Our marine institute maps buried sediment layers in the deep ocean from a research ship.
We need a towed sub-bottom profiler body: unmanned, without propulsion, flown near the sea bed on the ship's cable.

1. Quantity: two bodies a year.
2. Work at 5,000 m, towed level at 2 to 3 knots. Between dives it stands on deck in sun and spray.
3. Show layers 30 m down in soft sediment and separate layers 0.5 m apart. Also image the bed on both sides, report depth and height above the bed, and answer the ship's acoustic positioning.
4. Run from our deck unit: 270 V DC through 10 km of coaxial cable with 60 ohm loop resistance. Draw no more than 160 W at the body.
5. Hang from our wire bridle: two legs, each 2 m long, with end eyes for 20 mm shackles. The crew must be able to reset the trim on deck without opening the body.
6. Stay within 3.5 m long, 2.0 m wide and 2.0 m high, and 650 kg dry.
7. Recovery: the A-frame lifts 2.5 t, including any water still inside. Swell can double the pull. The body must empty within 5 s, stay within 20 degrees of level when hoisted at 0.5 m/s, and survive a wave crossing it at 3 m/s.
8. Stand on deck without a cradle, allow a deck sling from above, and withstand a 250 N push wherever people steady it.
9. Two people with a 100 kg hoist must be able to exchange the electronics at sea within an hour.
10. Price aim: 250,000 euros each, complete with instruments.

The maker is a marine equipment firm. It has machining, plastics, electronics and fabrication shops, and suppliers for castings, composites, forgings, mouldings, rubber, printing and coatings.

# The design

**What the sea and the ship ask**

1. **Recovery sets the structure.** I allow 5,600 N dry weight. The hull holds about 1.4 m³ of water, another 14,300 N, so the full body pulls 19.9 kN. Doubled by swell and shared by two bridle legs, that is 19.9 kN upward on each side. A 3 m/s crossing wave puts about 3,400 N on the fin and 1,500 N on each stabilizer.

2. **Only the electronics stay dry.** A pressure hull around everything would need a bore of about 400 mm. At 510 bar and the stress I accept in titanium, its wall would be 78 mm thick and weigh about 530 kg per metre, which uses up the mass limit. So the hull floods, and one small bottle keeps the electronics dry.

**A bottle that two people can hoist**

3. **Titanium grade 2, 203.2 mm outside, 143 mm bore.** The highest wall stress is at the 146.05 mm seal seats: √3 × 51 × 101.6² / (101.6² − 73²) = 183 MPa, against a yield of 275. A 316 tube with the same margin would weigh about 160 kg instead of 47, too much for the hoist, and could pit in the seal crevices. With caps and electronics the bottle weighs about 65 kg. Of the parts made for the body, only the bottle's are titanium, for cost.

4. **The bottle leaves through the top.** It lies in two HDPE saddles under straps. The middle frame stops at the hull's lips, and a bolted strut between the lifting lugs comes away. The bottle is then lifted 15 mm off its peg, moved 115 mm forward to clear the frame behind, and hoisted out. The chassis slides out with the connector cap.

**A trough that carries, fairings that only shape**

5. **Welded 316 trough, 1,700 mm long.** It has five 6.35 mm frames, 3.04 mm sides and a 6.35 mm belly. At two a year, laser-cut plate needs no patterns or moulds. An aluminium trough would corrode against the bronze and titanium fittings. Zinc anodes protect the steel.

6. **Vacuum-formed ABS nose, tail and cover.** Glass laminate would need moulds and hand lay-up for each body; ABS needs only a plug, which serves the price. The penalty is shrinkage: 0.57 % from depth and cold, or 2.9 mm over the 506 mm half-width. Frames therefore stand 4 mm clear, and the fairings slide on spacers under their screws. The cover is two mouldings bonded over a strap, so that each fits the router.

7. **Skids instead of a cradle.** Two tube runners with plate walls hold the belly 112 mm off the deck. The hydrophone clamps hang below it, with about 32 mm under their screw heads.

**Hanging level, wet or dry**

8. **A tow rail on each side.** A single central eye would need a beam across the opening through which the bottle leaves. Each 25.4 mm rail has eight M20 holes at 44 mm pitch, giving 308 mm of adjustment from outboard. The rail is 116 mm high and 384 mm long at the top. At 112 and 356 mm, the rim of the pin's foot would run 2 mm onto the rounding of the top edge, and at the two end holes it would overhang the rail's end by about 5 mm. As built, the flat reaches at least 2 mm past the rim at top and ends, which allows for the plasma-cut edge.

9. **A swivel on each rail.** The pull acts 38.9 mm outside the rail face: 19.9 kN × 38.9 mm = 774 N m. An M20 bolt clamps the pin's 78 mm foot with 90 kN, which keeps the rim shut to about 1,240 N m. A 28 mm spigot takes the shear. The legs lean in by asin(506/2,000) = 15 degrees, so the link is cranked to send their pull through the middle of its bronze bush. Each leg pulls 20.6 kN, or 2.1 t, on a 3 t shackle.

10. **Large drains.** Scuppers, belly well and drains in nose and tail total about 0.4 m². At roughly 2.5 m/s and a flow factor of 0.6, 1.4 m³ leaves in 2.3 s, nearer 3 s as the level falls. The belly well and tail drain alone would take over 15 s. A swash plate on the second frame holds water back from the nose. Lead ballast brings the centre of gravity under the tow pivot.

**A tail that comes off its fairing**

11. **Taper seats.** The tail fairing surrounds the fin post and stabilizer spars, so these must come out before it does. Each sits in a 7:24 taper, is drawn in by one M12 bolt from outside and is aligned by a dowel. At the post's mouth the wave gives 3,400 N × 549 mm = 1,870 N m, or about 102 MPa.

12. **Steel fin, plastic stabilizer shells.** The fin's welded 1.21 mm skin carries most of its bending. The stabilizers' ABS shells slide on steel spars so that they can shrink. The outer panel's share of the wave, about 880 N at 170 mm, puts some 140 MPa in its 31.75 mm spar.

**Sound out, power down**

13. **Four projectors sweep 2 to 7 kHz.** The ideal layer resolution is 1,500 / (2 × 5,000) = 0.15 m. Two hydrophone arrays listen under the belly. Side-scan arrays, altimeter, depth sensor and responder cover the other duties.

14. **Store energy for the ping.** A 2 kW ping would overload the cable, so a 43 mF bank supplies 40 A for 10 ms and sags 9 V. A 2 A charger restores it in about 0.2 s, within the 0.25 s between pings. At the limit of 160 W, 0.7 A leaves 270 − 0.7 × 60 = 228 V, and the converter needs 180.

15. **Leads by kind.** The cap's ports have five contact patterns, so no plug fits a port of another kind. Hull leads pass the frames in rubber grommets. Nothing on the body is motor-driven.

**Making**

- Frames, walls, lips and fin ribs: laser-cut 316; hull sides, hoops and steel skins also rolled.
- Tow rails: plasma-cut, then drilled, counterbored and tapped in one milling set-up.
- Runners and handles: mandrel-bent tube. Skid posts and sleeves: sawn tube.
- Taper parts, tow pins, bushes and bottle: turned. Links, saddles and clamps: milled.
- Fairings and stabilizer skins: vacuum-formed ABS, trimmed or routed, painted.
- Chassis: folded aluminium. Three circuit boards: etched and populated.
- Bought: acoustic units, wet-mate connectors, converter, modem, transformer, shackles, seals, ballast, anodes and fasteners.

**Assembly and service**

1. Weld the trough, tail frame and skids in a jig; add handles; paint with seats and handles masked.
2. Fit the acoustic units, ballast and junction box.
3. Build the chassis on its cap, close the bottle, lower it in, strap it and connect the leads.
4. Bolt on the tow pivots and wire the bolts.
5. Fit the tail fairing, then fin root, stubs, panels and fin; then nose and cover.
6. Hang the body in water and set its trim.
7. To exchange the electronics, remove cover, strut, plugs and straps, then hoist the bottle by its two eyes.

**Check against the brief**

1. Two a year: met; plates and forming plugs suit it.
2. 5,000 m: the plain tube wall has a factor of 1.5. The tapped holes in its ends and the caps with their ports have to be worked out too; then the complete bottle is to be pressure-tested. Level towing: to be tested. Sun and spray: the ABS is painted and the steel is 316; how long the paint shields the ABS is to be tested.
3. 30 m penetration and 0.5 m layers: to be tested. Side images, depth, height and positioning: units fitted.
4. Power: voltage met, 228 V against the converter's 180. The 160 W is not shown yet: the charger's 96 W and the 12 V units' 16 W leave 48 W for the boards and conversion losses, which have to be added up and measured.
5. Bridle and trim: met, eight positions with the cover on. Their strength is to be proof-loaded.
6. Size: met, 3,030 × 1,724 × 1,768 mm. Mass: a first estimate gave 500 kg and the load allowance is 571 kg; both are under 650, to be weighed.
7. A-frame: met, 2.03 t full. Doubled pull: to be proof-loaded. Emptying: about 3 s, to be tested. Pitch: missed as yet, estimated at 13 degrees at 0.5 m/s, but 28 if the nose drains pass a fifth more or less than reckoned. These drains must be cut larger and get adjustable shutters, set in a hoisting trial to keep the body within 20 degrees. The drains' size, the shutters' seats on the curved underside and the stiffness that it loses have to be worked out. Crossing wave: missed as yet, because the corners of the tail gussets may reach 206 MPa, about the yield of 316. The gussets must be made thicker and their corners rounded; how much, and what the lips beside them then bear, has to be worked out before the tail is tested.
8. Standing: provided by the skids. Sling: two lugs are fitted; they and the frame crowns under them are to be proof-loaded. Push: at most 74 MPa in the handles' tubes; the plates under them and the other surfaces are to be tested.
9. Hoist: met, about 65 kg. One hour: to be tested.
10. Price: not costed, so the aim is still open; parts, labour and instruments have to be priced before release. Formed ABS, laser-cut plate and a hull of steel, not titanium, serve the aim.

Two further weak spots stay open. The pivots have no seals, so grit will wear the bushes: they need seals, or a wear limit and an interval for changing them. The low hydrophones need a flat deck: the institute must tell us whether any deck fitting stands higher than the 32 mm under their clamps' screw heads, and if so the skids must be made taller.

**Open points**

- The model that follows still has the old nose drains and tail gussets.
- Both hold up its release: they decide whether the body comes aboard level and whole.

design.py (build123d, millimetres) builds the pieces and their assembly, and ends with product, the parts list, where each made piece names the folder of its shop programs. Its other words: bodies: what moves as one, the first standing still; joins: how the copies of a body hold; joints: a tree, each at 0 in the pose drawn; after: joints that move first; holds_by: the pair that keeps a setting, or hand, or load; stops: copies that meet at the end of a range; cables: drawn only; order: each copy with the way it comes from, and how far; show: about six seconds of the product at work; carries: the load of its use; yearly: how many are made in a year; spec: the ratings, loads, sizes and flows of such a product. Part 1 of 4:

FILE: design.py
"""Deep-towed sub-bottom profiler body: a flooded stainless trough on skids under three yellow fairings."""

import math
from collections import namedtuple
from functools import cache

from build123d import *

# x runs forward from the nose seam, y to port, z up from the floor.

SIDES = (-1, 1)  # starboard, port
X, Y, Z = Vector(1, 0, 0), Vector(0, 1, 0), Vector(0, 0, 1)
FOIL_T, SHEET_T, WEB_T, PLATE_T, PAD_T, LUG_T = 1.21, 3.04, 4.76, 6.35, 9.53, 12.7
TUBE_WALL, LIGHT_WALL = 3, 1.6
EDGE_BREAK, FOIL_EDGE_BREAK = 0.4, 0.3  # on the cut edges that a hand meets
BREATHER = 6  # to flood every hollow but the bottle
CLEAR = {3: 3.4, 4: 4.5, 5: 5.5, 6: 6.6, 8: 9, 10: 11, 12: 13.5, 20: 21}

# Hull section
HALF_WIDTH, TOP, BOTTOM = 485, 846, 112
CROWN_R, SHOULDER_R, BILGE_R, EASE = 900, 205, 280, 5
HULL_LENGTH = 1700
CROWN_ANGLE = math.degrees(math.asin((HALF_WIDTH - SHOULDER_R) / math.hypot(CROWN_R - SHOULDER_R, EASE)) - math.atan2(EASE, CROWN_R - SHOULDER_R))
SHOULDER_Z = TOP - CROWN_R + (CROWN_R - SHOULDER_R) * math.cos(math.radians(CROWN_ANGLE)) - EASE * math.sin(math.radians(CROWN_ANGLE))
SHOULDER_Y, BILGE_Y, BILGE_Z = HALF_WIDTH - SHOULDER_R, HALF_WIDTH - BILGE_R, BOTTOM + BILGE_R

WALL = 4
Dome = namedtuple("Dome", "length plan_power side_power tip_z rounding")
NOSE = Dome(522, 2.25, 2.9, 506, 0.7)
TAIL = Dome(640, 1.9, 1.9, 550, 1.1)
DOME_TAPER = 0.1  # draft at the rim
DOME_ROWS = (0, 7, 15, 23, 32, 41, 50, 59, 68, 76, 83, 87, 89.3)
# Depth and cold shrink ABS by 0.57 %, 2.9 toward the hull's axis: frames and cleats leave this room
SHRINK_ROOM = 4
# Nose and tail slide inward along the spacers on which their screws seat at 3 N m; a rubber sleeve on each takes the 1 mm that they move across it
DOME_HOLE, DOME_SPACER_H, SLEEVE_SQUEEZE = 14, WALL + SHRINK_ROOM, 0.4
NOSE_SIDE_SCREW = 595
NOSE_SCREWS = (0, 166, -166, 350, -350, NOSE_SIDE_SCREW, -NOSE_SIDE_SCREW, 1150, -1150)  # girth from the crown
TAIL_SCREWS = (80, -80, 270, -270, 380, -380, 1290, -1290)
NOSE_HOLE, NOSE_HOLE_AT = 52, (306, 920)  # bored fore and aft; x and girth
TAIL_SLOT, TAIL_SLOT_AT = (120, 20), (58, 180)
VENT_SPACER_D, VENT_SPACER_H = 12.7, DOME_SPACER_H + 0.4  # holds a washer just clear of each slot's edges
POST_PORT, SPAR_PORT, KEY_PORT, TAIL_DRAFT = 70, 50, 16, 3.5
# Nose and tail empty as fast as the trough, through 0.1 and 0.03 m2 in their undersides, so that the body leaves the sea level
NOSE_DRAIN, NOSE_DRAIN_Y, TAIL_DRAIN, DOME_DRAIN_X, DOME_DRAIN_R = (245, 150), (-175, 0, 175), (160, 200), 40, 40
COVER_GAP, COVER_FLANGE_Y, COVER_DRAFT, COVER_FOOT_R, COVER_BLEND_R = 1, 506, 3, 7, 11
PLATING_LENGTH = HULL_LENGTH - 2 * COVER_GAP
COVER_JOINT_X, COVER_JOINT_GAP, COVER_STRAP_W = -515, 0.3, 50  # two mouldings that fit the router, bonded over a strap and faired as one
COVER_SCREW_Y, COVER_ANCHOR_X, FLUTE_X, FLUTE_R = 492, -870, (-60, -450, -1380, -1666), 24  # the screws' dimples run out upward as flutes, to leave the form
COVER_SCREW_X = (*FLUTE_X, COVER_ANCHOR_X)
# The cover shrinks 4.8 at its ends and 2.8 at its flanges. All its screws seat on spacers, and it slides under their wide washers:
# cross slots at the two anchor screws locate it fore and aft, and lengthwise slots at the middle of the hoops sideways
COVER_HOLE, COVER_SLOT, SPACER_D, SPACER_WALL, SPACER_H = 19, 8.5, 7.938, 0.8, WALL + 0.4  # the screws take 3 N m
HOOP_W, HOOP_HALF_ANGLE, HOOP_SCREW_X, HOOP_SCREW_ANGLES = 40, 19, (-20, -1680), (-17.5, 0, 17.5)
VENT_D, VENT_ANGLE, VENT_X = 40, 3.5, (-240, -642, -1098, -1505)
BLEED_D = 8  # air holes; x and angle to starboard
BLEEDS = [*((x, side * angle) for x, angle in ((-585, 2), (-700, 4.5), (-720, 2), (-787, 2)) for side in SIDES), (-840, 0), (-563, 23), (-708, 23), (-940, 13.5), (-1130, 9.5)]
RESPONDER_HOLE, LUG_SLOT, NOTCH_R = 80, (90, 14), 7
RECESS_X, RECESS_Y, RECESS_RAMP, RECESS_R = (-1318, -862), 446, 30, 10  # behind each tow rail; its ends run out at this angle
NOTCH_X, NOTCH_Y, COVER_CORNER = (-1322, -887), 452, (28, 18)  # the flange stops short of the rails and the handles
WINDOW_X, WINDOW_ANGLE, WINDOW_H, WINDOW_R = (-980, -825), 37, 128, 24

# Frames and belly
FRAME_X = (-45, -395, -810, -1300, -1655)
RING_W, DEEP_RING_W, FLOOR_Z, LIMBER_R = 60, 90, 395, 25
FRAME_INSET = WALL + SHRINK_ROOM
RING_SIDE_Y, BAY_SIDE_Y = COVER_SCREW_Y - FLUTE_R - FRAME_INSET, RECESS_Y - FRAME_INSET  # inside the cover's flutes and recesses
SCUPPER_W, SCUPPER_ANGLE, SCUPPER_LAND, SCUPPER_R = 100, 77, 50, 25  # one each side of every bay, 0.24 m2 in all
WELL, WELL_X = (150, 230), -1085  # in the belly; with it, the scuppers and the drains of nose and tail, the full hull empties in about 3 s
SWASH_T, SWASH_TOP, SWASH_LAP, SWASH_WINDOW = 2.28, 720, 12, (140, 90)
BEAM_W, BEAM_R = 50.8, 6
KNEE_FOOT, KNEE_HEAD, KNEE_R = 130, 40, 40
LIGHTENING_D, LIGHTENING_Z, LIGHTENING_Y = 170, 262, (-215, 0, 215)
GROMMET_HOLE, GROMMET_Y, GROMMET_Z = 44, 345, 340  # a plug passes beside another lead
BELLY_Y, BELLY_TOP = 200, BOTTOM + PLATE_T
DRAIN_D, DRAIN_Y, DRAIN_X = 50, 150, -345
CLEAT_SLOPE, CLEAT_REACH, VENT_CLEAT_REACH, CLEAT_DROP, CLEAT_DEPTH, CLEAT_SEAT = 6.5, 136, 99, 9, 22, 18
CLEAT_KNEE_Y, CLEAT_KNEE_TIP_X, CLEAT_KNEE_FOOT_Z, CLEAT_KNEE_TOE, CLEAT_KNEE_SNIPE = 450, 75, 440, 10, 5

# Lips, ledges, rails, lugs and handles
LIP_Z, LIP_IN, LIP_OUT, LIP_CLEAR = 566, 430, 515, 490
LEDGE_Y, LEDGE_X = 555, (-1310, -1355, -1660, -1820)
LEDGE_SCREWS = [(-1413 - 88 * k, y) for k, y in enumerate((534, 534, 534, 534, 518))]
EAR_Y, EAR_X = 548, (-140, -38, 55)
TAG_Y, TAG_SCREW_X, TAG_END, TAG_W = 527, (8, 38), 116, 40
EAR_STUD_D, EAR_STUD_LENGTH, EAR_STUD_AT = 15.875, 60, (-35, 526)
RAIL_T, RAIL_X, RAIL_Y, RAIL_H, RAIL_FOOT, RAIL_HEAD, RAIL_R, RAIL_EDGE_R = 25.4, -1102, 483, 116, 420, 384, 20, 3  # the thickness leaves 20 of thread behind the seats; height and head keep the pin's foot on the flat
RAIL_HOLE, RAIL_HOLE_Z, RAIL_HOLES = 20, 638, [44 * (3.5 - k) for k in range(8)]  # from the rail's middle; tapped M20
RAIL_SEAT, RAIL_SEAT_DEPTH = 28, 5  # H8, for the tow pin's spigot
RAIL_GUSSET, RAIL_GUSSET_X = (20, 32), (-930, -1177)
LUG_X, LUG_W, LUG_R, LUG_EYE, LUG_EYE_Z = (FRAME_X[1], FRAME_X[3]), 76, 19, 18, 862
STRUT_W, STRUT_T, STRUT_GAUGE, STRUT_Z, STRUT_BOLT_X, STRUT_END = 31.75, 3.175, 18, 818, 26, 14
STRUT_PITCH = LUG_X[0] - LUG_X[1] - 2 * STRUT_BOLT_X
HANDLE_D, HANDLE_R = 25.4, 32
HANDLE_FOOT_Y, HANDLE_FOOT_Z = EAR_Y + HANDLE_D / 2, LIP_Z - PLATE_T / 2
HANDLE_CORNERS = [(-28, 524, LIP_Z), (-28, 524, 612), (48, 473, 813), (241, 504, 728), (126, 571, 535), (45, HANDLE_FOOT_Y, HANDLE_FOOT_Z), (EAR_X[1], HANDLE_FOOT_Y, HANDLE_FOOT_Z)]

# Side bays; angles run down from the level of the bilge's centre
BAY_X, BAY_LENGTH, BAY_ANGLE, BAY_HALF_ANGLE = -1255, 760, 16.5, 7.8
BAY_FRAME_LENGTH, BAY_FRAME_HALF_ANGLE, BAY_FRAME_T = 856, 12, 1.9
CHANNEL_W, CHANNEL_FLOOR = 82, 238
ARRAY_SIZE, ARRAY_SCREW_X, ARRAY_PLUG_X = (754, 72, 38), (-290, -110, 110, 290), -335

# Skids
SKID_Y, SKID_W, SKID_X = 410, 34, (-20, -1710)
RUNNER_D, RUNNER_R, RUNNER_LEG, RUNNER_AFT_BEND = 38.1, 65, 60, 112
SLEEVE_D, SLEEVE_WALL, SLEEVE_Z, SLEEVE_X = 139.7, 2, 110, (-144, -349, -554)
RUNNER_DRAIN_X = (-250, -1500)
SKID_HOLE, SKID_HOLES = 11, [(-250, 152), (-450, 152), (-712, 152), (-1033, 152), (-1157, 116), (-1402, 116)]
SKID_WINDOW, SKID_WINDOW_AT = (76, 68), (-1586, 176)
CROSS_D, CROSS_Z, CROSS_X = 31.75, 90, (-53, -1650)
CROSS_LENGTH = 2 * SKID_Y - SKID_W

# Tail surfaces
FOIL_ARCS, FOIL_TAIL_R, FOIL_EASE = ((0.024, 52), (0.165, 29), (1, 11)), 6, 2  # radii in chords, turns in degrees
FOIL_SEAM = 0.3  # between the sheets at the trailing edge, where they are welded
FIN_X, FIN_CHORD, FIN_Z, FIN_TOP = -1838, 670, 854, 1768
FIN_BOLTS = (119, 181, 243, 305)  # from the leading edge
# Slots from root to tip flood the fin as fast as it sinks, and empty it in 6 s: middle from the leading edge, length, width
FIN_FLOODS, STAB_FLOODS = ((65, 70, 36), (385, 100, 40), (495, 100, 18)), ((320, 80, 24),)
ROOT_HEEL = [(FIN_CHORD + 1, 740), (645, 625), (500, 578)]  # from the leading edge, height
STAB_Z, STAB_TRAIL_X, STAB_JOINT_Y, STAB_TIP_Y = 550, -2348, 495, 862
STAB_CHORD, STAB_TIP_CHORD, STAB_BOLTS = 510, 370, (87, 137, 187, 237)
PANEL_WALL, PANEL_RIB_T, PANEL_SPAR_D, PANEL_SPAR_AT = 3, 6, 31.75, 240
TIP_RIB_T, PANEL_FLOAT, RIB_SCREWS, RIB_SLOT = 12, 4, (50, 150, 385), (10, 5.2)  # the shell shrinks 2 along its spar, 1.1 at the screws
PANEL_SPAN = STAB_TIP_Y - STAB_JOINT_Y - PLATE_T - PANEL_RIB_T
BOSS_D, BOSS_WALL, BOSS_H, SPAR_VENT = 15.875, 3.4, 25, 20
DOUBLER_LENGTH, DOUBLER_INSET, DOUBLER_R = 216, 5.5, 15  # it leaves room for its weld inside the root's skin
POST_X, SPAR_X, FIN_SPAR_D, FIN_SPAR_DRAIN = -2055, -1980, 50.8, 15
# Post and spars are drawn into 7:24 taper seats by one M12 bolt each, from outside; a dowel sets the incidence
Seat = namedtuple("Seat", "gauge length outside mouth flange")  # mouth and flange: their height, or distance from the centre line
FIN_SEAT, STAB_SEAT = Seat(57.15, 96, 76.2, 762, FIN_Z), Seat(44.45, 72, 57.15, 392, STAB_JOINT_Y)
TAPER, SEAT_ROOM, SEAT_FLOOR, SEAT_SPIGOT, SEAT_PLAY, DRAW_BOLT, DRAW_THREAD, DRAW_RECESS = 7 / 24, 3, 22, 12, 0.2, 160, 18, 20
KEY_D, KEY_LENGTH, KEY_DEPTH, KEY_PROUD, KEY_PLAY = 10, 20, 6, 5, 0.06
TAIL_BOX_Z, LID_Z, CHEEK_HOLE, LID_HOLE = (500, 752), (508, 741), 120, 20
TAIL_GUSSET_NOTCH, TAIL_GUSSET_FOOT = (30, 43), 70  # its seams along the lip's edge and end, and on the socket
FAIRING_GAP, WELD_RECESS, GLUE_LINE, SEAM_LINE = 2, 2, 0.1, 0.16

# The vehicle's end of the tow bridle, a swivel hoist ring on each rail
BRIDLE_LEG = 2000
PIVOT_X, TOW_ANGLE = RAIL_X + RAIL_HOLES[1], 100  # over the centre of gravity, in air and in water
LINK_T, LINK_LENGTH, LINK_R, LINK_NECK, LINK_END, LINK_BLEND_R, LINK_LEAD = 31.75, 60, 37, 30, 24, 10, 0.5
LINK_CRANK, LINK_RECESS_R = 19, 43  # the eye lies inboard, so that the leaning leg pulls through the middle of the bush
JOURNAL_D, JOURNAL_PLAY, BUSH_D, BUSH_PRESS, BUSH_FLANGE, COLLAR_D, COLLAR_H, LINK_FLOAT = 44, 0.2, 50, 0.06, 3, 64, 6, 0.45
JOURNAL_LENGTH = COLLAR_H + LINK_T + BUSH_FLANGE + LINK_FLOAT
FOOT_D, FOOT_RELIEF, FOOT_RELIEF_DEPTH, PIN_SPIGOT, PIN_SPIGOT_PLAY = 78, 50, 0.5, 4.5, 0.04
PIN_FOOT, PIN_ROOT_R, PIN_BOLT, PIN_DOWEL_AT = 17, 5, 100, (-16, 0)
LOCK_WIRE, LOCK_HOLE, LOCK_PCD, LOCK_HOLES, LOCK_ANGLE = 0.8, 3, 70, 6, 30
SHACKLE_D, SHACKLE_EYE_T, SHACKLE_JAW, SHACKLE_LEG, SHACKLE_TAB = 20, 21, 31, 55, 11
SHACKLE_W = SHACKLE_JAW + 2 * SHACKLE_EYE_T
LINK_DROOP = math.degrees(math.asin((RAIL_HOLE_Z - LIP_Z - (SHACKLE_JAW + SHACKLE_EYE_T + SHACKLE_D) / 2) / (LINK_LENGTH + SHACKLE_LEG)))
EYE_Y = RAIL_Y + PIN_FOOT + COLLAR_H
LINK_Y = EYE_Y + LINK_T / 2
BRIDLE_LEAN = math.degrees(math.asin(EYE_Y / BRIDLE_LEG))

# Pressure bottle for 5,000 m
# At 510 bar the bore bears 175 MPa (von Mises) and the seal seats 183: titanium grade 2 yields at 1.5 times that
BOTTLE_D, BOTTLE_BORE, BOTTLE_LENGTH, BOTTLE_AFT, BOTTLE_Z = 203.2, 143, 640, -1305, 510
SEAT_D, SEAT_DEPTH, SEAT_LEAD, SPIGOT_PLAY = 146.05, 32, (4.5, 1.2), 0.08  # H8/f7
CAP_T, SPIGOT_H, CAP_PCD, CAP_SCREWS, JACK_ANGLES = 30, 28, 178, 6, (45, 165, 285)
CAP_SCREW_LENGTH = 55  # they draw the seals in, and hold the cap until the seals are out again
RING_BORE, RING_CORD, GROOVE_W, GROOVE_D, GROOVE_Z = 139.29, 3.53, 4.8, 140.4, (-9, -19)  # AS568-254, 90 Shore A
DOWEL_D, DOWEL_LENGTH, DOWEL_DEPTH, DOWEL_ANGLE, DOWEL_PLAY = 5, 16, 10, 30, 0.1
PEG_D, PEG_LENGTH, PEG_HOLE, PEG_HOLE_DEPTH = 12, 35, 12.2, 11  # keys the bottle against rolling and sliding
PEG_X, PEG_Z = BOTTLE_AFT - CAP_T / 2, FLOOR_Z - LUG_T
EYE_SPOT, EYE_SPOT_DEPTH, EYE_THREAD = 22, 1, 13
PORT_D, PORT_PITCH, PORT_PCD, PORT_THREAD = 11.11, 1.27, 115, 16  # 7/16-20 UNF
PORT_DRILL = 9.9
PORTS = {"starboard hydrophone": 22.5, "responder": 67.5, "altimeter": 112.5, "port hydrophone": 157.5,
         "port array": 202.5, "starboard array": 247.5, "projectors": 292.5, "tow": 337.5}
# The tow port alone has pins; the other kinds differ in their number of sockets, so that no plug mates with a port of another kind
OUTLETS = {"Projector": (2, ["projectors"]), "Hydrophone": (3, ["starboard hydrophone", "port hydrophone"]),
           "Instrument": (4, ["altimeter", "responder"]), "Array": (5, ["starboard array", "port array"])}
VALVE_AT = (0, -PORT_PCD / 2)
DEPTH_AT, DEPTH_D, DEPTH_PITCH, DEPTH_DRILL = (0, 24), 13.16, 1.337, 11.8  # G1/4
CONNECTOR_H, SLEEVE_THREAD, PLUG_H = 30, 12, 55
BLOCK, BLOCK_LENGTH, BLOCK_CAP_Y, BLOCK_DECK_Y = 19.05, 120, 25, 48
CHASSIS_T, CHASSIS_W, CHASSIS_FLANGE, CHASSIS_LENGTH = 2.28, 128, 18, 556
CHASSIS_X, DECK_Z = BOTTLE_AFT + SPIGOT_H, BOTTLE_Z + BLOCK / 2
DISC_D, DISC_T, DISC_HOLE, DISC_HOLE_Z = BOTTLE_BORE - 2, 6, 36, 40
WIRE_HOLE, WIRE_HOLES, UNDER_DECK_Z = 14, [(202, 30), (202, -30), (367, 30), (367, -30)], -18
EARTH_STUD, EARTH_LUG_LENGTH, EARTH_LUG_T, EARTH_BARREL = Vector(66, -53), 18, 0.8, 4
SADDLE_X, SADDLE_W, SADDLE_T, SADDLE_Z, SADDLE_TOP, STRAP_BOLT_Y = (FRAME_X[2] - 31, FRAME_X[3] + 31), 304, 40, 384, 490, 134
SHELF_W, LINER_W, LINER_T, LINER_SQUEEZE = 52, 20, 6, 1.4  # liner and cushions are 40 Shore A

# Boards and modules, placed from the connector cap's inner face
BOARD_SIZE, BOARD_T, BOARD_HOLES, STANDOFF_H = (140, 100), 1.6, (128, 88), 8
BOARD_X = {"controller": 120, "power": 285, "transmitter": 450}
HEADERS = {  # keyed headers: the middle of the pins, and its turn
    "controller": {"starboard hydrophone": (-62, -27, 90), "depth": (-62, 0, 90), "port hydrophone": (-62, 27, 90),
                   "responder": (-44, -42, 0), "altimeter": (-42, 42, 0), "modem": (62, -27, 90), "supply": (62, 0, 90),
                   "side scan": (62, 27, 90), "drive": (44, 42, 0)},
    "power": {"low": (-62, 0, 90), "feed": (62, 28, 90), "bank": (58, 0, 90)},
    "transmitter": {"bank": (-61, 0, 90), "primary": (-61, -25, 90), "drive": (-44, 42, 0)}}
PILOT_HOLE, PILOT_AHEAD, PILOT_SPREAD = 3, 3, {"bank": 16.04, "primary": 21.74}  # locating pegs of the Mega-Fit headers
PULSE_WIRE, PULSE_PITCH, PULSE_SPACING, PULSE_RISE = 2, 5.7, 2.2, 34  # a 16 AWG wire in PTFE to each Mega-Fit contact
Module = namedtuple("Module", "x y length width height")
MODEM, SIDE_SCAN = Module(125, -32, 100, 54, 25), Module(125, 32, 100, 54, 25)
CONVERTER, TRANSFORMER = Module(285, 0, 117, 70, 26), Module(440, 0, 70, 70, 56)

# Acoustic units, ballast and anodes
PROJECTORS = [(x, y) for x in (-502, -702) for y in (-100, 100)]
PROJECTOR_FACE, PROJECTOR_FLANGE, PROJECTOR_FLANGE_T, PROJECTOR_PCD, PROJECTOR_H = 150, 190, 12, 172, 260
SENSOR_D, CLAMP_SIZE, CLAMP_PITCH = 50, (94, 36, 25), 72  # the halves close solid on their cushions
CLAMP_H = CLAMP_SIZE[1]
CUSHION_T, CUSHION_SQUEEZE, CUSHION_ANGLE = 5, 1, 160
CLAMP_BORE = SENSOR_D + 2 * (CUSHION_T - CUSHION_SQUEEZE)
HYDROPHONE_Y, HYDROPHONE_X, HYDROPHONE_LENGTH, HYDROPHONE_CLAMP_X, HYDROPHONE_LEAD_X = 148, -820, 700, (-920, -1420), -1595
ALTIMETER_X, ALTIMETER_LENGTH, ALTIMETER_CLAMP_Z = -280, 200, (180, 280)
ALTIMETER_Z, ALTIMETER_HOLE = BELLY_TOP - 1, SENSOR_D - 4  # it cannot drop through its window
RESPONDER_X, RESPONDER_TOP, RESPONDER_LENGTH, RESPONDER_CLAMP_Z = -185, 838, 300, (590, 710)
TAIL_PLUG = 25
JUNCTION_Z, JUNCTION_SCREW_Y, JUNCTION_SCREW_Z, JUNCTION_GLAND_Y = 425, 50, 368, (-54, 54, -18, 18)
INLET_X, INLET_Y, INLET_Z, INLET_SCREW = -880, -368, 705, 24
INLET_HOLE, GRIP_EYE_X = 26, INLET_X - 70  # the hole passes the lead's plug; the eye takes the tow cable's stocking grip
HULL_EARTH, HULL_LUG_LENGTH, HULL_LUG_T, HULL_BOOT = Vector(INLET_X - 90, INLET_Y + PLATE_T, INLET_Z - 70), 45, 2, 10
BRACKET_X, BRACKET_TOP, HAND_HOLE, HAND_HOLE_AT = (-1110, -830), 735, 70, (-1030, 675)
BRICK, BRICK_PITCH = (200, 100, 50), 120
STACKS = [(x, side * y) for x, y in ((-175, 145), (-1445, 58)) for side in SIDES]  # the fore pair brings the centre of gravity near that of the water inside
ANODE, ANODE_PITCH, ANODES = (120, 50, 25), 70, [(-170, -75), (-170, 75), (-940, 0), (-1230, 0)]


# ---------------------------------------------------------------- lines and places

# A sheet's section: steps of (length, 0) or (radius, turn) along one face, the metal to the left of it
Strip = namedtuple("Strip", "start heading steps t")


def polar(radius, angle):
    return Vector(radius * math.cos(math.radians(angle)), radius * math.sin(math.radians(angle)))


def ring_of(pcd, count, first=0):
    return [polar(pcd / 2, first + 360 * k / count) for k in range(count)]


def corners_of(length, width):
    return [Vector(i * length / 2, j * width / 2) for i in SIDES for j in SIDES]


def solve(rising, low, high):
    """Where a rising function passes zero."""
    if not rising(low) <= 0 <= rising(high):
        raise ValueError(f"no zero between {low} and {high}")
    for _ in range(40):
        middle = (low + high) / 2
        low, high = (low, middle) if rising(middle) > 0 else (middle, high)
    return low


def at(point, axis=Z, across=None):
    return Location(Plane(point, x_dir=across, z_dir=axis))


def athwart(x):
    """For a piece drawn in (y, z), which reaches forward from x."""
    return at((x, 0, 0), X, Y)


def lengthwise(y, thickness):
    """For a plate drawn in (x, z), centred on y."""
    return at((0, y + thickness / 2, 0), -Y, X)


def level(side, z, thickness):
    """For a plate drawn to port with its underside at z; it is turned over for starboard."""
    return at((0, 0, z + thickness * (side < 0)), Z * side, X)


def trace(strip, depth=0):
    """The edges of the line that runs at a depth under the strip's face."""
    heading, edges = strip.heading, []
    point = Vector(strip.start) + polar(depth, heading + 90)
    for size, turn in strip.steps:
        if turn:
            radius = math.copysign(size, turn) - depth
            centre = point + polar(radius, heading + 90)
            edges.append(Edge.make_three_point_arc(point, *(centre + polar(radius, heading - 90 + part * turn) for part in (0.5, 1))))
        else:
            edges.append(Edge.make_line(point, point + polar(size, heading)))
        point, heading = edges[-1] @ 1, heading + turn
    return edges


def closed(edges, *corners):
    """The face inside these edges, closed by straight lines through the corners."""
    points = [edges[-1] @ 1, *corners, edges[0] @ 0]
    return Face(Wire([*edges, *(Edge.make_line(a, b) for a, b in zip(points, points[1:]))]))


def band(strip):
    face, back = trace(strip), trace(strip, strip.t)
    return Face(Wire([*face, Edge.make_line(face[-1] @ 1, back[-1] @ 1), *back[::-1], Edge.make_line(back[0] @ 0, face[0] @ 0)]))


def wedge(centre, first, last, reach):
    """What lies between two rays from a centre, for cuts square to a rolled sheet."""
    return Face(Wire.make_polygon([Vector(centre), *(Vector(centre) + polar(reach, angle) for angle in (first, last))]))


def arch(inset=0, start=0):
    """Over the hull's top, from an angle up one shoulder to the same on the other."""
    shoulder = (SHOULDER_R - inset, 90 - CROWN_ANGLE - start)
    return [shoulder, (EASE, 0), (CROWN_R - inset, 2 * CROWN_ANGLE), (EASE, 0), shoulder]


def both_ends(steps, middle):
    return [*steps, *middle, *steps[::-1]]


HALF_SECTION = Strip((0, BOTTOM), 0, [(BILGE_Y, 0), (BILGE_R, 90), (SHOULDER_Z - BILGE_Z, 0), *arch()[:2], (CROWN_R, CROWN_ANGLE)], 0)
GIRTH = Wire(trace(HALF_SECTION))


def hull_section(inset):
    with BuildSketch() as section:
        add(closed(trace(HALF_SECTION, inset)))
        mirror(about=Plane.YZ)
    return section.sketch


def plate(sketch, thickness):
    with BuildPart() as piece:
        extrude(sketch, thickness, dir=Z)
    return piece.part


def edge_break(thickness):
    return EDGE_BREAK if thickness > FOIL_T else FOIL_EDGE_BREAK


def deburred(sheet, thickness):
    """A sheet too large to tumble: its outline and openings are broken on both faces, at the bench."""
    with BuildPart() as piece:
        add(sheet)
        normals = {}
        for face in piece.faces():
            for edge in face.edges():
                normals.setdefault(edge, []).append(face.normal_at(edge @ 0.5))
        square = ShapeList(edge for edge, ways in normals.items() if ways[0].get_angle(ways[-1]) > 60)
        corners = square.filter_by(lambda edge: math.isclose(edge.length, thickness, rel_tol=0.1))
        screw_holes = square.filter_by(lambda edge: edge.is_closed and round(edge.length / math.pi) <= CLEAR[8])
        chamfer([edge for edge in square if edge not in corners + screw_holes], edge_break(thickness))
    return piece.part


def tube(diameter, wall, length, cross_holes=()):
    """A sawn tube on z, with breather holes along x."""
    with BuildPart() as piece:
        with BuildSketch():
            Circle(diameter / 2)
            Circle(diameter / 2 - wall, mode=Mode.SUBTRACT)
        extrude(amount=length)
        for z in cross_holes:
            with Locations(at((0, 0, z), X)):
                Cylinder(BREATHER / 2, 2 * diameter, mode=Mode.SUBTRACT)
    return piece.part


def turned(profile):
    """A round piece from its (diameter, z) corners."""
    with BuildPart() as piece:
        with BuildSketch(Plane.XZ):
            Polygon(*[(d / 2, z) for d, z in profile], align=None)
        revolve(axis=Axis.Z)
    return piece.part


def bent_tube(corners, diameter, wall, radius, across=None):
    with BuildPart() as piece:
        with BuildLine() as path:
            FilletPolyline(*corners, radius=radius)
        with BuildSketch(Plane(corners[0], x_dir=across, z_dir=Vector(corners[1]) - Vector(corners[0]))):
            Circle(diameter / 2)
            Circle(diameter / 2 - wall, mode=Mode.SUBTRACT)
        sweep(path=path.wire())
    return piece.part


UP_FROM, DOWN_FROM = (Align.CENTER, Align.CENTER, Align.MIN), (Align.CENTER, Align.CENTER, Align.MAX)
ABOVE, BELOW = (Align.CENTER, Align.MIN), (Align.CENTER, Align.MAX)


# ---------------------------------------------------------------- fairings

def dome_point(dome, x, girth):
    """The outside of a dome at x from its rim, on the line that leaves the rim at a girth from the crown."""
    rim, u = GIRTH @ (1 - abs(girth) / GIRTH.length), x / dome.length
    middle, half_height = (TOP + BOTTOM) / 2, (TOP - BOTTOM) / 2
    wide, high = ((1 - DOME_TAPER * u - (1 - DOME_TAPER) * u ** n) ** (1 / n) for n in (dome.plan_power, dome.side_power))
    corner = math.hypot(rim.X / HALF_WIDTH, (rim.Y - middle) / half_height) ** (dome.rounding * u * u)
    return Vector(x, math.copysign(rim.X, girth) * wide / corner, middle + (dome.tip_z - middle) * (1 - high) + (rim.Y - middle) * high / corner)


def dome_place(dome, x, girth):
    """A place on a dome's outside: z points out of it, x toward its tip."""
    point = dome_point(dome, x, girth)
    along = dome_point(dome, x + 0.01, girth) - point
    if abs(girth) > GIRTH.length - 1:
        around = -Y
    else:
        around = dome_point(dome, x, girth + 0.5) - dome_point(dome, x, girth - 0.5)
    return at(point, along.cross(around), along)


def dome_body(dome, depth=0, spots=44):
    sections = []
    for row in DOME_ROWS:
        x = dome.length * math.sin(math.radians(row))
        points = [(dome_place(dome, x, GIRTH.length * k / spots) * Pos(0, 0, -depth)).position for k in range(spots + 1)]
        if row in (DOME_ROWS[0], DOME_ROWS[-1]):
            points = [Vector(x - depth * (row > 0), p.Y, p.Z) for p in points]
        halves = [Edge.make_spline([(p.X, side * p.Y, p.Z) for p in points], [Y * side * points[1].Y, Y * -side * points[-2].Y],
                                   parameters=list(range(spots + 1)), scale=False) for side in SIDES]
        sections.append(Wire(halves))
    return Solid.make_loft(sections)


TAIL_PLACE, TAIL_UP = Location((-HULL_LENGTH, 0, 0), (0, 0, 180)), Z.rotate(Axis.Y, -TAIL_DRAFT)


def cleat_heels(reach):
    return [Vector(-reach, -drop).rotate(Axis.Z, CLEAT_SLOPE) for drop in (CLEAT_DROP, CLEAT_DROP + CLEAT_DEPTH)]


@cache
def dome_screws(dome, girths, reach=CLEAT_REACH):
    """Each screw stands where the heel of its cleat meets the end frame."""
    def heel_gap(x, girth):
        place = dome_place(dome, x, girth)
        return min((place * Pos(heel.X, side * LUG_T / 2, heel.Y - FRAME_INSET)).position.X for heel in cleat_heels(reach) for side in SIDES) - (FRAME_X[0] + PLATE_T / 2) - 0.05

    return [dome_place(dome, solve(lambda x: heel_gap(x, girth), 0, reach), girth) for girth in girths]


def vent_screws():
    """One stands in each slot of the tail."""
    return [TAIL_PLACE * place for place in dome_screws(TAIL, (TAIL_SLOT_AT[1], -TAIL_SLOT_AT[1]), VENT_CLEAT_REACH)]


def nose_holes():
    return [at(dome_point(NOSE, NOSE_HOLE_AT[0], side * NOSE_HOLE_AT[1]), X) for side in SIDES]


def tail_slots():
    return [at(dome_point(TAIL, TAIL_SLOT_AT[0], side * TAIL_SLOT_AT[1]), TAIL_UP, Y) for side in SIDES]


def tail_ports():
    """Ways for the fin post, the stabilizer spars and their dowels: (place, diameter)"""
    post, spar = -HULL_LENGTH - POST_X, -HULL_LENGTH - SPAR_X
    return [(at(dome_point(TAIL, post, 0), TAIL_UP), POST_PORT),
            *((at((x, side * tail_half_width(x), STAB_Z), Y * side), size) for side in SIDES for x, size in ((spar + SPAR_PORT / 2, KEY_PORT), (spar, SPAR_PORT)))]


def dome_drains(size, places=(0,)):
    """In plan"""
    with BuildSketch() as drains:
        with Locations(*[(DOME_DRAIN_X, y) for y in places]):
            RectangleRounded(*size, DOME_DRAIN_R, align=(Align.MIN, Align.CENTER))
    return drains.sketch


def tail_half_width(x):
    return max(dome_point(TAIL, x, girth).Y for girth in range(580, 740, 20))


def make_nose():
    drains = dome_drains(NOSE_DRAIN, NOSE_DRAIN_Y)
    with BuildPart() as nose:
        add(dome_body(NOSE))
        add(dome_body(NOSE, WALL), mode=Mode.SUBTRACT)
        with BuildSketch(*nose_holes()):
            Circle(NOSE_HOLE / 2)
        extrude(amount=70, both=True, mode=Mode.SUBTRACT)
        extrude(drains, BILGE_Z, dir=Z, mode=Mode.SUBTRACT)
        with Locations(*dome_screws(NOSE, NOSE_SCREWS)):
            Cylinder(DOME_HOLE / 2, 4 * WALL, mode=Mode.SUBTRACT)
    return nose.part


def make_tail_fairing():
    drain = dome_drains(TAIL_DRAIN)
    with BuildPart() as tail:
        add(dome_body(TAIL))
        add(dome_body(TAIL, WALL), mode=Mode.SUBTRACT)
        with BuildSketch(*tail_slots()):
            SlotOverall(*TAIL_SLOT)
        for place, diameter in tail_ports():
            with BuildSketch(place):
                Circle(diameter / 2)
        extrude(amount=35, both=True, mode=Mode.SUBTRACT)
        extrude(drain, BILGE_Z, dir=Z, mode=Mode.SUBTRACT)
        with Locations(*dome_screws(TAIL, TAIL_SCREWS)):
            Cylinder(DOME_HOLE / 2, 4 * WALL, mode=Mode.SUBTRACT)
    return tail.part


def make_fairing_spacer():
    return tube(SPACER_D, SPACER_WALL, DOME_SPACER_H)


def make_vent_spacer():
    return tube(VENT_SPACER_D, TUBE_WALL, VENT_SPACER_H)


def make_fairing_sleeve():
    """40 Shore A"""
    return tube(DOME_HOLE + SLEEVE_SQUEEZE, (DOME_HOLE + SLEEVE_SQUEEZE - SPACER_D) / 2, DOME_SPACER_H)


COVER_LEG, COVER_TRIM = 50, 30  # how far the form runs on below the flange, and past the edges
COVER = Strip(Vector(SHOULDER_Y, SHOULDER_Z) + polar(SHOULDER_R, COVER_DRAFT) - polar(COVER_LEG, 90 + COVER_DRAFT), 90 + COVER_DRAFT,
              both_ends([(COVER_LEG, 0)], arch(start=COVER_DRAFT)), WALL)
WINDOW = Plane(at(Vector(-SHOULDER_Y, SHOULDER_Z) + polar(SHOULDER_R, 180 - WINDOW_ANGLE), polar(1, 180 - WINDOW_ANGLE), Z))


def cover_plan(z):
    """For sketches in (x, y) on the cover, which is drawn in its own (y, z, x)."""
    return Plane(at((0, z, 0), Y, Z))


def cover_hollows(grown):
    """The recesses behind the rails and the flutes at the screws, in plan."""
    ramp, width = math.radians(RECESS_RAMP), COVER_FLANGE_Y - RECESS_Y
    with BuildSketch() as recess:
        with Locations((sum(RECESS_X) / 2, COVER_FLANGE_Y)):
            Trapezoid(RECESS_X[1] - RECESS_X[0] + 2 * (width * math.tan(ramp) + grown / math.cos(ramp)), width + grown, 90 - RECESS_RAMP, rotation=180, align=ABOVE)
        fillet(recess.vertices().group_by(Axis.Y)[0], RECESS_R + grown)
    with BuildSketch() as flutes:
        with Locations(*[(x, COVER_SCREW_Y) for x in FLUTE_X]):
            Circle(FLUTE_R + grown)
    return recess.faces() + flutes.faces()


def cover_body(depth):
    """All that lies under the cover's skin at a depth."""
    flange, rise = LIP_Z + WALL - depth, SHOULDER_R
    hollows = cover_hollows(depth + rise * math.tan(math.radians(COVER_DRAFT)))
    skin = Wire(trace(COVER, depth))

    def on_skin(edge):
        return all(skin.distance_to((point.X, point.Y)) < 0.01 for point in edge.positions([0.3, 0.7]))

    with BuildPart() as body:
        extrude(Pos(0, 0, COVER_TRIM) * closed(skin.edges()), HULL_LENGTH + 2 * COVER_TRIM, dir=-Z)
        for hollow in hollows:
            pocket = extrude(-(cover_plan(LIP_Z + WALL + rise) * hollow), rise + COVER_LEG, taper=COVER_DRAFT, mode=Mode.PRIVATE)
            add([pocket, pocket.mirror(Plane.YZ)], mode=Mode.SUBTRACT)
            fillet(body.edges(Select.NEW).filter_by(on_skin), COVER_BLEND_R - depth)
        with BuildSketch(cover_plan(flange)):
            with Locations((-HULL_LENGTH / 2, 0)):
                Rectangle(HULL_LENGTH + 2 * COVER_TRIM, 2 * (COVER_FLANGE_Y + COVER_TRIM))
        extrude(amount=-COVER_LEG)
        fillet(body.edges(Select.NEW).filter_by_position(Axis.Y, flange - 0.1, flange + 0.1), COVER_FOOT_R + depth)
    return body.part


def window_outline():
    """Seen square to the starboard shoulder; it runs out through the flange behind the rail's fore end."""
    aft, fore = WINDOW_X
    with BuildSketch() as window:
        Polygon((aft, WINDOW_H / 2), (aft, -1.5 * WINDOW_H), (NOTCH_X[1], -1.5 * WINDOW_H), (NOTCH_X[1], -WINDOW_H / 2), (fore, -WINDOW_H / 2), (fore, WINDOW_H / 2), align=None)
        fillet(window.vertices(), WINDOW_R)
    return window.sketch


def cover_openings():
    """For the responder, the lifting lugs, the locating screws, the tow rails and the handles, in plan."""
    with BuildSketch() as openings:
        with Locations((RESPONDER_X, 0)):
            Circle(RESPONDER_HOLE / 2)
        with Locations(*[(x, 0) for x in LUG_X]):
            SlotOverall(*LUG_SLOT)
        with Locations(*[(x, 0) for x in HOOP_SCREW_X], *[Location((COVER_ANCHOR_X, side * COVER_SCREW_Y), 90) for side in SIDES]):
            SlotOverall(COVER_HOLE, COVER_SLOT)
        with Locations(*[(sum(NOTCH_X) / 2, side * COVER_SCREW_Y) for side in SIDES]):
            RectangleRounded(NOTCH_X[1] - NOTCH_X[0], 2 * (COVER_SCREW_Y - NOTCH_Y), NOTCH_R)
        with Locations(*[(0, side * COVER_FLANGE_Y) for side in SIDES]):
            RectangleRounded(2 * COVER_CORNER[0], 2 * COVER_CORNER[1], NOTCH_R)
    return openings.sketch


def cover_holes():
    """Vents, air holes and screw holes: (place, diameter)."""
    return [*((on_crown(x, side * VENT_ANGLE), VENT_D) for x in VENT_X for side in SIDES),
            *((on_crown(*place), BLEED_D) for place in BLEEDS),
            *((on_crown(x, angle), COVER_HOLE) for x in HOOP_SCREW_X for angle in HOOP_SCREW_ANGLES if angle),
            *((at((side * COVER_SCREW_Y, LIP_Z + WALL, x), Y), COVER_HOLE) for side in SIDES for x in FLUTE_X)]


@cache
def whole_cover():
    outside, inside, openings, window = cover_body(0), cover_body(WALL), cover_openings(), window_outline()
    with BuildPart() as cover:
        add(outside)
        add(inside, mode=Mode.SUBTRACT)
        with Locations((0, LIP_Z - 1, -HULL_LENGTH / 2)):
            Box(2 * COVER_FLANGE_Y, TOP, PLATING_LENGTH, align=(Align.CENTER, Align.MIN, Align.CENTER), mode=Mode.INTERSECT)
        extrude(cover_plan(LIP_Z - 1) * openings, TOP, dir=Y, mode=Mode.SUBTRACT)
        extrude(WINDOW * window, WINDOW_H, both=True, mode=Mode.SUBTRACT)
        for place, diameter in cover_holes():
            with BuildSketch(place):
                Circle(diameter / 2)
        extrude(amount=2 * WALL, both=True, mode=Mode.SUBTRACT)
    return cover.part


def cover_moulding(way):
    """What lies ahead of the joint (1) or behind it (-1)."""
    cover = whole_cover()
    with BuildPart() as moulding:
        add(cover)
        split(bisect_by=Plane((0, 0, COVER_JOINT_X + way * COVER_JOINT_GAP / 2), z_dir=Z * way))
    return moulding.part


def make_top_cover():
    return cover_moulding(-1)


def make_fore_cover():
    return cover_moulding(1)


COVER_STRAP = Strip(Vector(SHOULDER_Y, SHOULDER_Z) + polar(SHOULDER_R - WALL - GLUE_LINE, COVER_DRAFT), 90 + COVER_DRAFT, arch(WALL + GLUE_LINE, COVER_DRAFT), WALL)


def make_cover_strap():
    """Bonded under the cover's joint"""
    with BuildPart() as strap:
        extrude(band(COVER_STRAP), COVER_STRAP_W / 2, both=True)
    return strap.part


def make_cover_spacer():
    return tube(SPACER_D, SPACER_WALL, SPACER_H)


def on_crown(x, angle):
    """On the cover's outside, in its own (y, z, x)."""
    return at(Vector(0, TOP - CROWN_R, x) + polar(CROWN_R, 90 + angle), polar(1, 90 + angle))


def crown_screws(x):
    return [on_crown(x, angle) for angle in HOOP_SCREW_ANGLES]


# ---------------------------------------------------------------- welded hull

HULL_SIDE = Strip((BELLY_Y, BOTTOM), 0, [(BILGE_Y - BELLY_Y, 0), (BILGE_R, 90), (LIP_Z - PLATE_T - BILGE_Z, 0)], SHEET_T)
HOOP = Strip(Vector(0, TOP - CROWN_R) + polar(CROWN_R - WALL, 90 - HOOP_HALF_ANGLE), 180 - HOOP_HALF_ANGLE, [(CROWN_R - WALL, 2 * HOOP_HALF_ANGLE)], PLATE_T)
BAY_FRAME = Strip(polar(BILGE_R + BAY_FRAME_T, -BAY_FRAME_HALF_ANGLE), 90 - BAY_FRAME_HALF_ANGLE, [(BILGE_R + BAY_FRAME_T, 2 * BAY_FRAME_HALF_ANGLE)], BAY_FRAME_T)
SHEET_BEND_R, WEB_BEND_R, PLATE_BEND_R = 4, 7, 12
CHANNEL_LEG = math.sqrt((BILGE_R - SHEET_T) ** 2 - (CHANNEL_W / 2 + SHEET_T) ** 2) - CHANNEL_FLOOR
BAY_CHANNEL = Strip((CHANNEL_W / 2, CHANNEL_LEG), 270, both_ends([(CHANNEL_LEG - SHEET_BEND_R, 0), (SHEET_BEND_R, -90)], [(CHANNEL_W - 2 * SHEET_BEND_R, 0)]), SHEET_T)
INLET_BRACKET = Strip((INLET_Y, BRACKET_TOP), 270, [(BRACKET_TOP - LIP_Z - PLATE_BEND_R, 0), (PLATE_BEND_R, -90), (LIP_IN + INLET_Y - PLATE_BEND_R, 0)], PLATE_T)

PROJECTOR_SCREWS = [Vector(centre) + hole for centre in PROJECTORS for hole in ring_of(PROJECTOR_PCD, 8, 22.5)]
HYDROPHONE_SCREWS = [Vector(x, side * HYDROPHONE_Y + k * CLAMP_PITCH / 2) for side in SIDES for x in HYDROPHONE_CLAMP_X for k in SIDES]
ANODE_SCREWS = [Vector(x + k * ANODE_PITCH / 2, y) for x, y in ANODES for k in SIDES]
BALLAST_BOLTS = [Vector(x + k * BRICK_PITCH / 2, y) for x, y in STACKS for k in SIDES]


def raw_port_hull_side():
    with BuildPart() as side:
        extrude(Pos(0, 0, -COVER_GAP) * band(HULL_SIDE), PLATING_LENGTH, dir=-Z)
        bay = wedge((BILGE_Y, BILGE_Z), -BAY_ANGLE - BAY_HALF_ANGLE, -BAY_ANGLE + BAY_HALF_ANGLE, 2 * BILGE_R)
        extrude(Pos(0, 0, BAY_X) * bay, BAY_LENGTH / 2, both=True, mode=Mode.SUBTRACT)
        for fore, aft in zip(FRAME_X, FRAME_X[1:]):
            scupper = Plane(at((BILGE_Y, BILGE_Z, (fore + aft) / 2), polar(1, -SCUPPER_ANGLE), Z))
            for radius in (BILGE_R - 15, BILGE_R + 5):
                with BuildSketch(scupper.offset(radius)):
                    RectangleRounded(fore - aft - 2 * SCUPPER_LAND, SCUPPER_W * radius / BILGE_R, SCUPPER_R)
            loft(mode=Mode.SUBTRACT)
    return side.part


def make_port_hull_side():
    return deburred(raw_port_hull_side(), SHEET_T)


def raw_starboard_hull_side():
    with BuildPart() as side:
        add(raw_port_hull_side().mirror(Plane.XY))
    return side.part


def make_starboard_hull_side():
    return deburred(raw_starboard_hull_side(), SHEET_T)


def raw_belly_plate():
    with BuildSketch() as outline:
        with Locations((-HULL_LENGTH / 2, 0)):
            Rectangle(PLATING_LENGTH, 2 * BELLY_Y)
        with Locations((WELL_X, 0)):
            RectangleRounded(*WELL, SCUPPER_R, mode=Mode.SUBTRACT)
        for diameter, places in [(PROJECTOR_FACE + 2, PROJECTORS), (ALTIMETER_HOLE, [(ALTIMETER_X, 0)]), (CLEAR[10], BALLAST_BOLTS),
                                 (DRAIN_D, [(DRAIN_X, side * DRAIN_Y) for side in SIDES]),
                                 (GROMMET_HOLE, [(HYDROPHONE_LEAD_X, side * HYDROPHONE_Y) for side in SIDES]),
                                 (6, PROJECTOR_SCREWS + HYDROPHONE_SCREWS + ANODE_SCREWS)]:
            with Locations(*places):
                Circle(diameter / 2, mode=Mode.SUBTRACT)
    return plate(outline.sketch, PLATE_T)


def make_belly_plate():
    return deburred(raw_belly_plate(), PLATE_T)


def frame_outline(ring=RING_W, side_y=RING_SIDE_Y, cross=False):
    """A ring on a deep floor, with limber holes over the belly's seams"""
    with BuildSketch() as opening:
        add(hull_section(ring))
        with Locations((0, FLOOR_Z)):
            Rectangle(2 * (side_y - ring), TOP, align=ABOVE, mode=Mode.INTERSECT)
        fillet(opening.vertices().group_by(Axis.Y)[0], RING_W)
        if cross:
            with Locations((0, STAB_Z)):
                Rectangle(2 * HALF_WIDTH, RING_W - 10, mode=Mode.SUBTRACT)
                Rectangle(FIN_SEAT.outside + 40, TOP, mode=Mode.SUBTRACT)
    with BuildSketch() as outline:
        add(hull_section(SHEET_T))
        with Locations((0, LIP_Z - PLATE_T)):
            Rectangle(2 * HALF_WIDTH, TOP, align=ABOVE, mode=Mode.SUBTRACT)
        add(hull_section(FRAME_INSET))
        for side in SIDES:
            foot = Vector(side * side_y, LIP_Z - 0.5)
            add(wedge(foot, 90 - side * 90, 90 + side * COVER_DRAFT, SHOULDER_R), mode=Mode.SUBTRACT)
        with Locations((0, BELLY_TOP)):
            Rectangle(2 * HALF_WIDTH, BOTTOM, align=BELOW, mode=Mode.SUBTRACT)
        add(opening.sketch, mode=Mode.SUBTRACT)
        with Locations(*[(y, LIGHTENING_Z) for y in LIGHTENING_Y]):
            Circle(LIGHTENING_D / 2, mode=Mode.SUBTRACT)
        with Locations(*[(side * GROMMET_Y, GROMMET_Z) for side in SIDES]):
            Circle(GROMMET_HOLE / 2, mode=Mode.SUBTRACT)
        with Locations(*[(side * BELLY_Y, BELLY_TOP) for side in SIDES]):
            Circle(LIMBER_R, mode=Mode.SUBTRACT)
    return outline.sketch

def make_ring_frame():
    with BuildSketch() as outline:
        add(frame_outline())
        with Locations(*[(side * JUNCTION_SCREW_Y, JUNCTION_SCREW_Z) for side in SIDES]):
            Circle(3, mode=Mode.SUBTRACT)
    return plate(outline.sketch, PLATE_T)


def make_swash_plate():
    """Closes the second frame, so that the water cannot run forward as the body is hoisted; the junction box's glands pass through it"""
    low, waist = LIGHTENING_Z - LIGHTENING_D / 2 - SWASH_LAP, FLOOR_Z - SWASH_LAP
    narrow, wide = LIGHTENING_Y[-1] + LIGHTENING_D / 2 + SWASH_LAP, RING_SIDE_Y - RING_W + SWASH_LAP
    with BuildSketch() as outline:
        Polygon((0, low), (narrow, low), (narrow, waist), (wide, waist), (wide, SWASH_TOP), (0, SWASH_TOP), align=None)
        mirror(about=Plane.YZ)
        fillet(outline.vertices(), SWASH_LAP)
        with Locations((0, (JUNCTION_Z + JUNCTION_SCREW_Z) / 2)):
            RectangleRounded(*SWASH_WINDOW, SWASH_LAP, mode=Mode.SUBTRACT)
    return plate(outline.sketch, SWASH_T)


def make_open_frame():
    """Ends at the lips, so that the bottle is hoisted straight out."""
    with BuildSketch() as outline:
        add(frame_outline(DEEP_RING_W))
        with Locations((0, LIP_Z - 0.5)):
            Rectangle(2 * HALF_WIDTH, TOP, align=ABOVE, mode=Mode.SUBTRACT)
    return plate(outline.sketch, PLATE_T)


def make_bay_frame():
    """Carries the aft lifting lug, and is notched for the bay channels."""
    with BuildSketch() as notches:
        with Locations(Location(Vector(BILGE_Y, BILGE_Z) + polar(CHANNEL_FLOOR - SHEET_T, -BAY_ANGLE), -BAY_ANGLE)):
            Rectangle(BILGE_R, CHANNEL_W + 2 * SHEET_T + 1, align=(Align.MIN, Align.CENTER))
        mirror(about=Plane.YZ)
    with BuildSketch() as outline:
        add(frame_outline(DEEP_RING_W, BAY_SIDE_Y))
        add(notches.sketch, mode=Mode.SUBTRACT)
    return plate(outline.sketch, PLATE_T)


def make_aft_frame():
    return plate(frame_outline(cross=True), PLATE_T)


def make_stern_knee():
    """Leads the tail's pitching moment from the aft frame into belly and bay frame"""
    fore, aft, top = FRAME_X[3] - PLATE_T / 2, FRAME_X[4] + PLATE_T / 2, TAIL_BOX_Z[1]
    with BuildSketch() as outline:
        Polygon((aft, BELLY_TOP), (fore, BELLY_TOP), (fore, PEG_Z), (aft + KNEE_FOOT, PEG_Z), (aft + KNEE_HEAD, top), (aft, top), align=None)
        fillet(outline.vertices().sort_by_distance((aft + KNEE_FOOT, PEG_Z))[0], KNEE_R)
        with Locations(((fore + aft) / 2, (BELLY_TOP + PEG_Z) / 2)):
            Circle(LIGHTENING_D / 2, mode=Mode.SUBTRACT)
    return plate(outline.sketch, WEB_T)


def make_peg_plate():
    """Lies on the knee and holds the bottle's peg"""
    size = 2 * (FRAME_X[3] - PLATE_T / 2 - PEG_X)
    with BuildSketch() as outline:
        Rectangle(size, size)
        Circle(PEG_HOLE / 2, mode=Mode.SUBTRACT)
    return plate(outline.sketch, LUG_T)


BEAM_LENGTH = FRAME_X[2] - FRAME_X[3] - PLATE_T


def make_rail_beam():
    """Under the lip, it leads the tow rail's twist into two frames"""
    with BuildPart() as beam:
        with BuildSketch():
            RectangleRounded(BEAM_W, BEAM_W, BEAM_R)
            offset(amount=-TUBE_WALL, mode=Mode.SUBTRACT)
        extrude(amount=BEAM_LENGTH)
        with Locations(*beam_breathers()):
            Cylinder(BREATHER / 2, 4 * TUBE_WALL, mode=Mode.SUBTRACT)
    return beam.part


def beam_breathers():
    return [at((0, -BEAM_W / 2, z), -Y) for z in (BEAM_W, BEAM_LENGTH - BEAM_W)]


def ledge_edge():
    return list(zip(LEDGE_X, (LIP_OUT, LEDGE_Y, LEDGE_Y, LIP_OUT)))


def raw_lip():
    """The hull's upper edge, which widens to the handle's ear forward and to the ledge aft."""
    with BuildSketch() as outline:
        Polygon((-COVER_GAP, LIP_IN), (-COVER_GAP, LIP_CLEAR), (EAR_X[2], LIP_CLEAR + 12), (EAR_X[2], EAR_Y), (EAR_X[1], EAR_Y), (EAR_X[0], LIP_OUT),
                *ledge_edge(), (LEDGE_X[-1], LIP_CLEAR), (COVER_GAP - HULL_LENGTH, LIP_CLEAR), (COVER_GAP - HULL_LENGTH, LIP_IN), align=None)
        with Locations(*[(x, HALF_WIDTH - FRAME_INSET + 0.2) for x in FRAME_X]):
            Rectangle(PLATE_T + 0.3, RING_W, align=BELOW, mode=Mode.SUBTRACT)
        with Locations(*[(x, COVER_SCREW_Y) for x in COVER_SCREW_X], *LEDGE_SCREWS, *[(x, TAG_Y) for x in TAG_SCREW_X]):
            Circle(3, mode=Mode.SUBTRACT)
    return plate(outline.sketch, PLATE_T)


def make_lip():
    return deburred(raw_lip(), PLATE_T)


def raw_ledge():
    with BuildSketch() as outline:
        Polygon(*ledge_edge(), (LEDGE_X[-1], COVER_FLANGE_Y + 2), (LEDGE_X[0], COVER_FLANGE_Y + 2), align=None)
        fillet(outline.vertices(), 3)
        with Locations(*LEDGE_SCREWS):
            Circle(CLEAR[6] / 2, mode=Mode.SUBTRACT)
    return plate(outline.sketch, PAD_T)


def make_ledge():
    return deburred(raw_ledge(), PAD_T)


def make_handle_bracket():
    """The tongue ahead of the handle's foot, with an eye for a steadying line."""
    with BuildSketch() as outline:
        with Locations((TAG_END, 0)):
            RectangleRounded(TAG_END - TAG_SCREW_X[0] + 14, TAG_W, 10, align=(Align.MAX, Align.CENTER))
        with Locations((TAG_END - 24, 0)):
            Circle(10, mode=Mode.SUBTRACT)
        with Locations(*[(x, 0) for x in TAG_SCREW_X]):
            Circle(CLEAR[6] / 2, mode=Mode.SUBTRACT)
    return plate(outline.sketch, PAD_T)


def rail_outline():
    """About the middle of its row of holes."""
    foot = LIP_Z - RAIL_HOLE_Z
    with BuildSketch() as outline:
        Polygon((-RAIL_FOOT / 2, foot), (RAIL_FOOT / 2, foot), (RAIL_HEAD / 2, foot + RAIL_H), (-RAIL_HEAD / 2, foot + RAIL_H), align=None)
        fillet(outline.vertices().group_by(Axis.Y)[-1], RAIL_R)
    return outline.sketch


def make_tow_rail():
    outline = rail_outline()
    with BuildPart() as rail:
        extrude(outline, RAIL_T, dir=Z)
        fillet(rail.edges().group_by(Axis.Z)[-1].sort_by(Axis.Y)[1:], RAIL_EDGE_R)
        chamfer(rail.edges().group_by(Axis.Z)[0].sort_by(Axis.Y)[1:], EDGE_BREAK)
        with Locations(*[(x, 0, RAIL_T) for x in RAIL_HOLES]):
            CounterBoreHole(RAIL_HOLE / 2, RAIL_SEAT / 2, RAIL_SEAT_DEPTH)
        backs, floors, mouths = rail.edges().filter_by(lambda edge: edge.is_closed).group_by(Axis.Z)
        chamfer(backs + floors.group_by(SortBy.RADIUS)[0] + mouths, EDGE_BREAK)
    return rail.part


def make_rail_gusset():
    out, high = RAIL_GUSSET
    with BuildSketch() as outline:
        Polygon((0, 5), (5, 0), (out, 0), (out, 3), (3, high), (0, high), align=None)
    return plate(outline.sketch, PLATE_T)


def make_ear_stud():
    with BuildPart() as stud:
        Cylinder(EAR_STUD_D / 2, EAR_STUD_LENGTH, align=UP_FROM)
    return stud.part


def make_lifting_lug():
    """Slotted over the crown of its frame."""
    with BuildSketch() as outline:
        with BuildLine():
            crown = CenterArc((0, LUG_EYE_Z), LUG_R, 40, 100)
            Polyline(crown @ 1, (-LUG_W / 2, TOP), (-LUG_W / 2, TOP - RING_W + 6), (LUG_W / 2, TOP - RING_W + 6), (LUG_W / 2, TOP), crown @ 0)
        make_face()
        with Locations((0, LUG_EYE_Z)):
            Circle(LUG_EYE / 2, mode=Mode.SUBTRACT)
        with Locations(*[(side * STRUT_BOLT_X, STRUT_Z) for side in SIDES]):
            Circle(4, mode=Mode.SUBTRACT)
        with Locations((0, TOP - FRAME_INSET)):
            Rectangle(PLATE_T + 0.3, RING_W, align=BELOW, mode=Mode.SUBTRACT)
    return plate(outline.sketch, PAD_T)


STRUT_HOLES = [Vector(STRUT_T, STRUT_GAUGE, STRUT_END + k * STRUT_PITCH) for k in (0, 1)]


def make_lug_strut():
    """Takes a sling's inward pull between the lugs; it is unbolted to hoist the bottle"""
    with BuildPart() as strut:
        with BuildSketch():
            Rectangle(STRUT_W, STRUT_T, align=Align.MIN)
            Rectangle(STRUT_T, STRUT_W, align=Align.MIN)
        extrude(amount=STRUT_PITCH + 2 * STRUT_END)
        with Locations(*[at(hole, X) for hole in STRUT_HOLES]):
            Cylinder(CLEAR[8] / 2, 4 * STRUT_T, mode=Mode.SUBTRACT)
    return strut.part


def make_seam_hoop():
    """Carries the end of the top cover by its crown, and leaves its shoulders free to shrink"""
    with BuildPart() as hoop:
        extrude(band(HOOP), HOOP_W, dir=Z)
        with Locations(*crown_screws(HOOP_SCREW_X[0] - FRAME_X[0] - PLATE_T / 2)):
            Cylinder(3, 40, mode=Mode.SUBTRACT)
    return hoop.part


def dome_cleat(reach):
    """Reaches from an end frame to a screw of nose or tail"""
    half, rise = CLEAT_SEAT / 2, math.tan(math.radians(CLEAT_SLOPE))
    upper, lower = cleat_heels(reach)
    with BuildPart() as cleat:
        with BuildSketch():
            Polygon((half, 0), (-half, 0), (-2 * half, upper.Y + rise * (-2 * half - upper.X)), upper, lower, (half, lower.Y + rise * (half - lower.X)), align=None)
        extrude(amount=LUG_T)
        with Locations(at((0, 0, LUG_T / 2), Y)):
            Cylinder(3, 2 * 14, mode=Mode.SUBTRACT)
            Cylinder(2.5, 4 * CLEAT_DEPTH, mode=Mode.SUBTRACT)
    return cleat.part


def make_fairing_cleat():
    return dome_cleat(CLEAT_REACH)


def make_vent_cleat():
    return dome_cleat(VENT_CLEAT_REACH)


def make_cleat_knee():
    """Slotted over the lip, it props a side cleat, on which the flooded nose hangs as it leaves the sea"""
    screw, heel = Plane(dome_screws(NOSE, (NOSE_SIDE_SCREW,))[0]), FRAME_X[0] + PLATE_T / 2
    underside = Plane(screw.origin, z_dir=screw.y_dir).offset(LUG_T / 2)
    head, tip = (Axis((x, CLEAT_KNEE_Y - WEB_T / 2, 0), Z).intersect(underside).Z for x in (heel, CLEAT_KNEE_TIP_X))
    with BuildSketch() as outline:
        Polygon((heel, CLEAT_KNEE_FOOT_Z), (heel + CLEAT_KNEE_TOE, CLEAT_KNEE_FOOT_Z), (CLEAT_KNEE_TIP_X, tip - CLEAT_KNEE_TOE), (CLEAT_KNEE_TIP_X, tip), (heel, head), align=None)
        with Locations((heel, LIP_Z - PLATE_T / 2)):
            SlotCenterToCenter(-2 * heel, PLATE_T + 0.3, mode=Mode.SUBTRACT)
        chamfer(outline.vertices().group_by(Axis.X)[0].sort_by(Axis.Y)[1:], CLEAT_KNEE_SNIPE)
    return plate(outline.sketch, WEB_T)
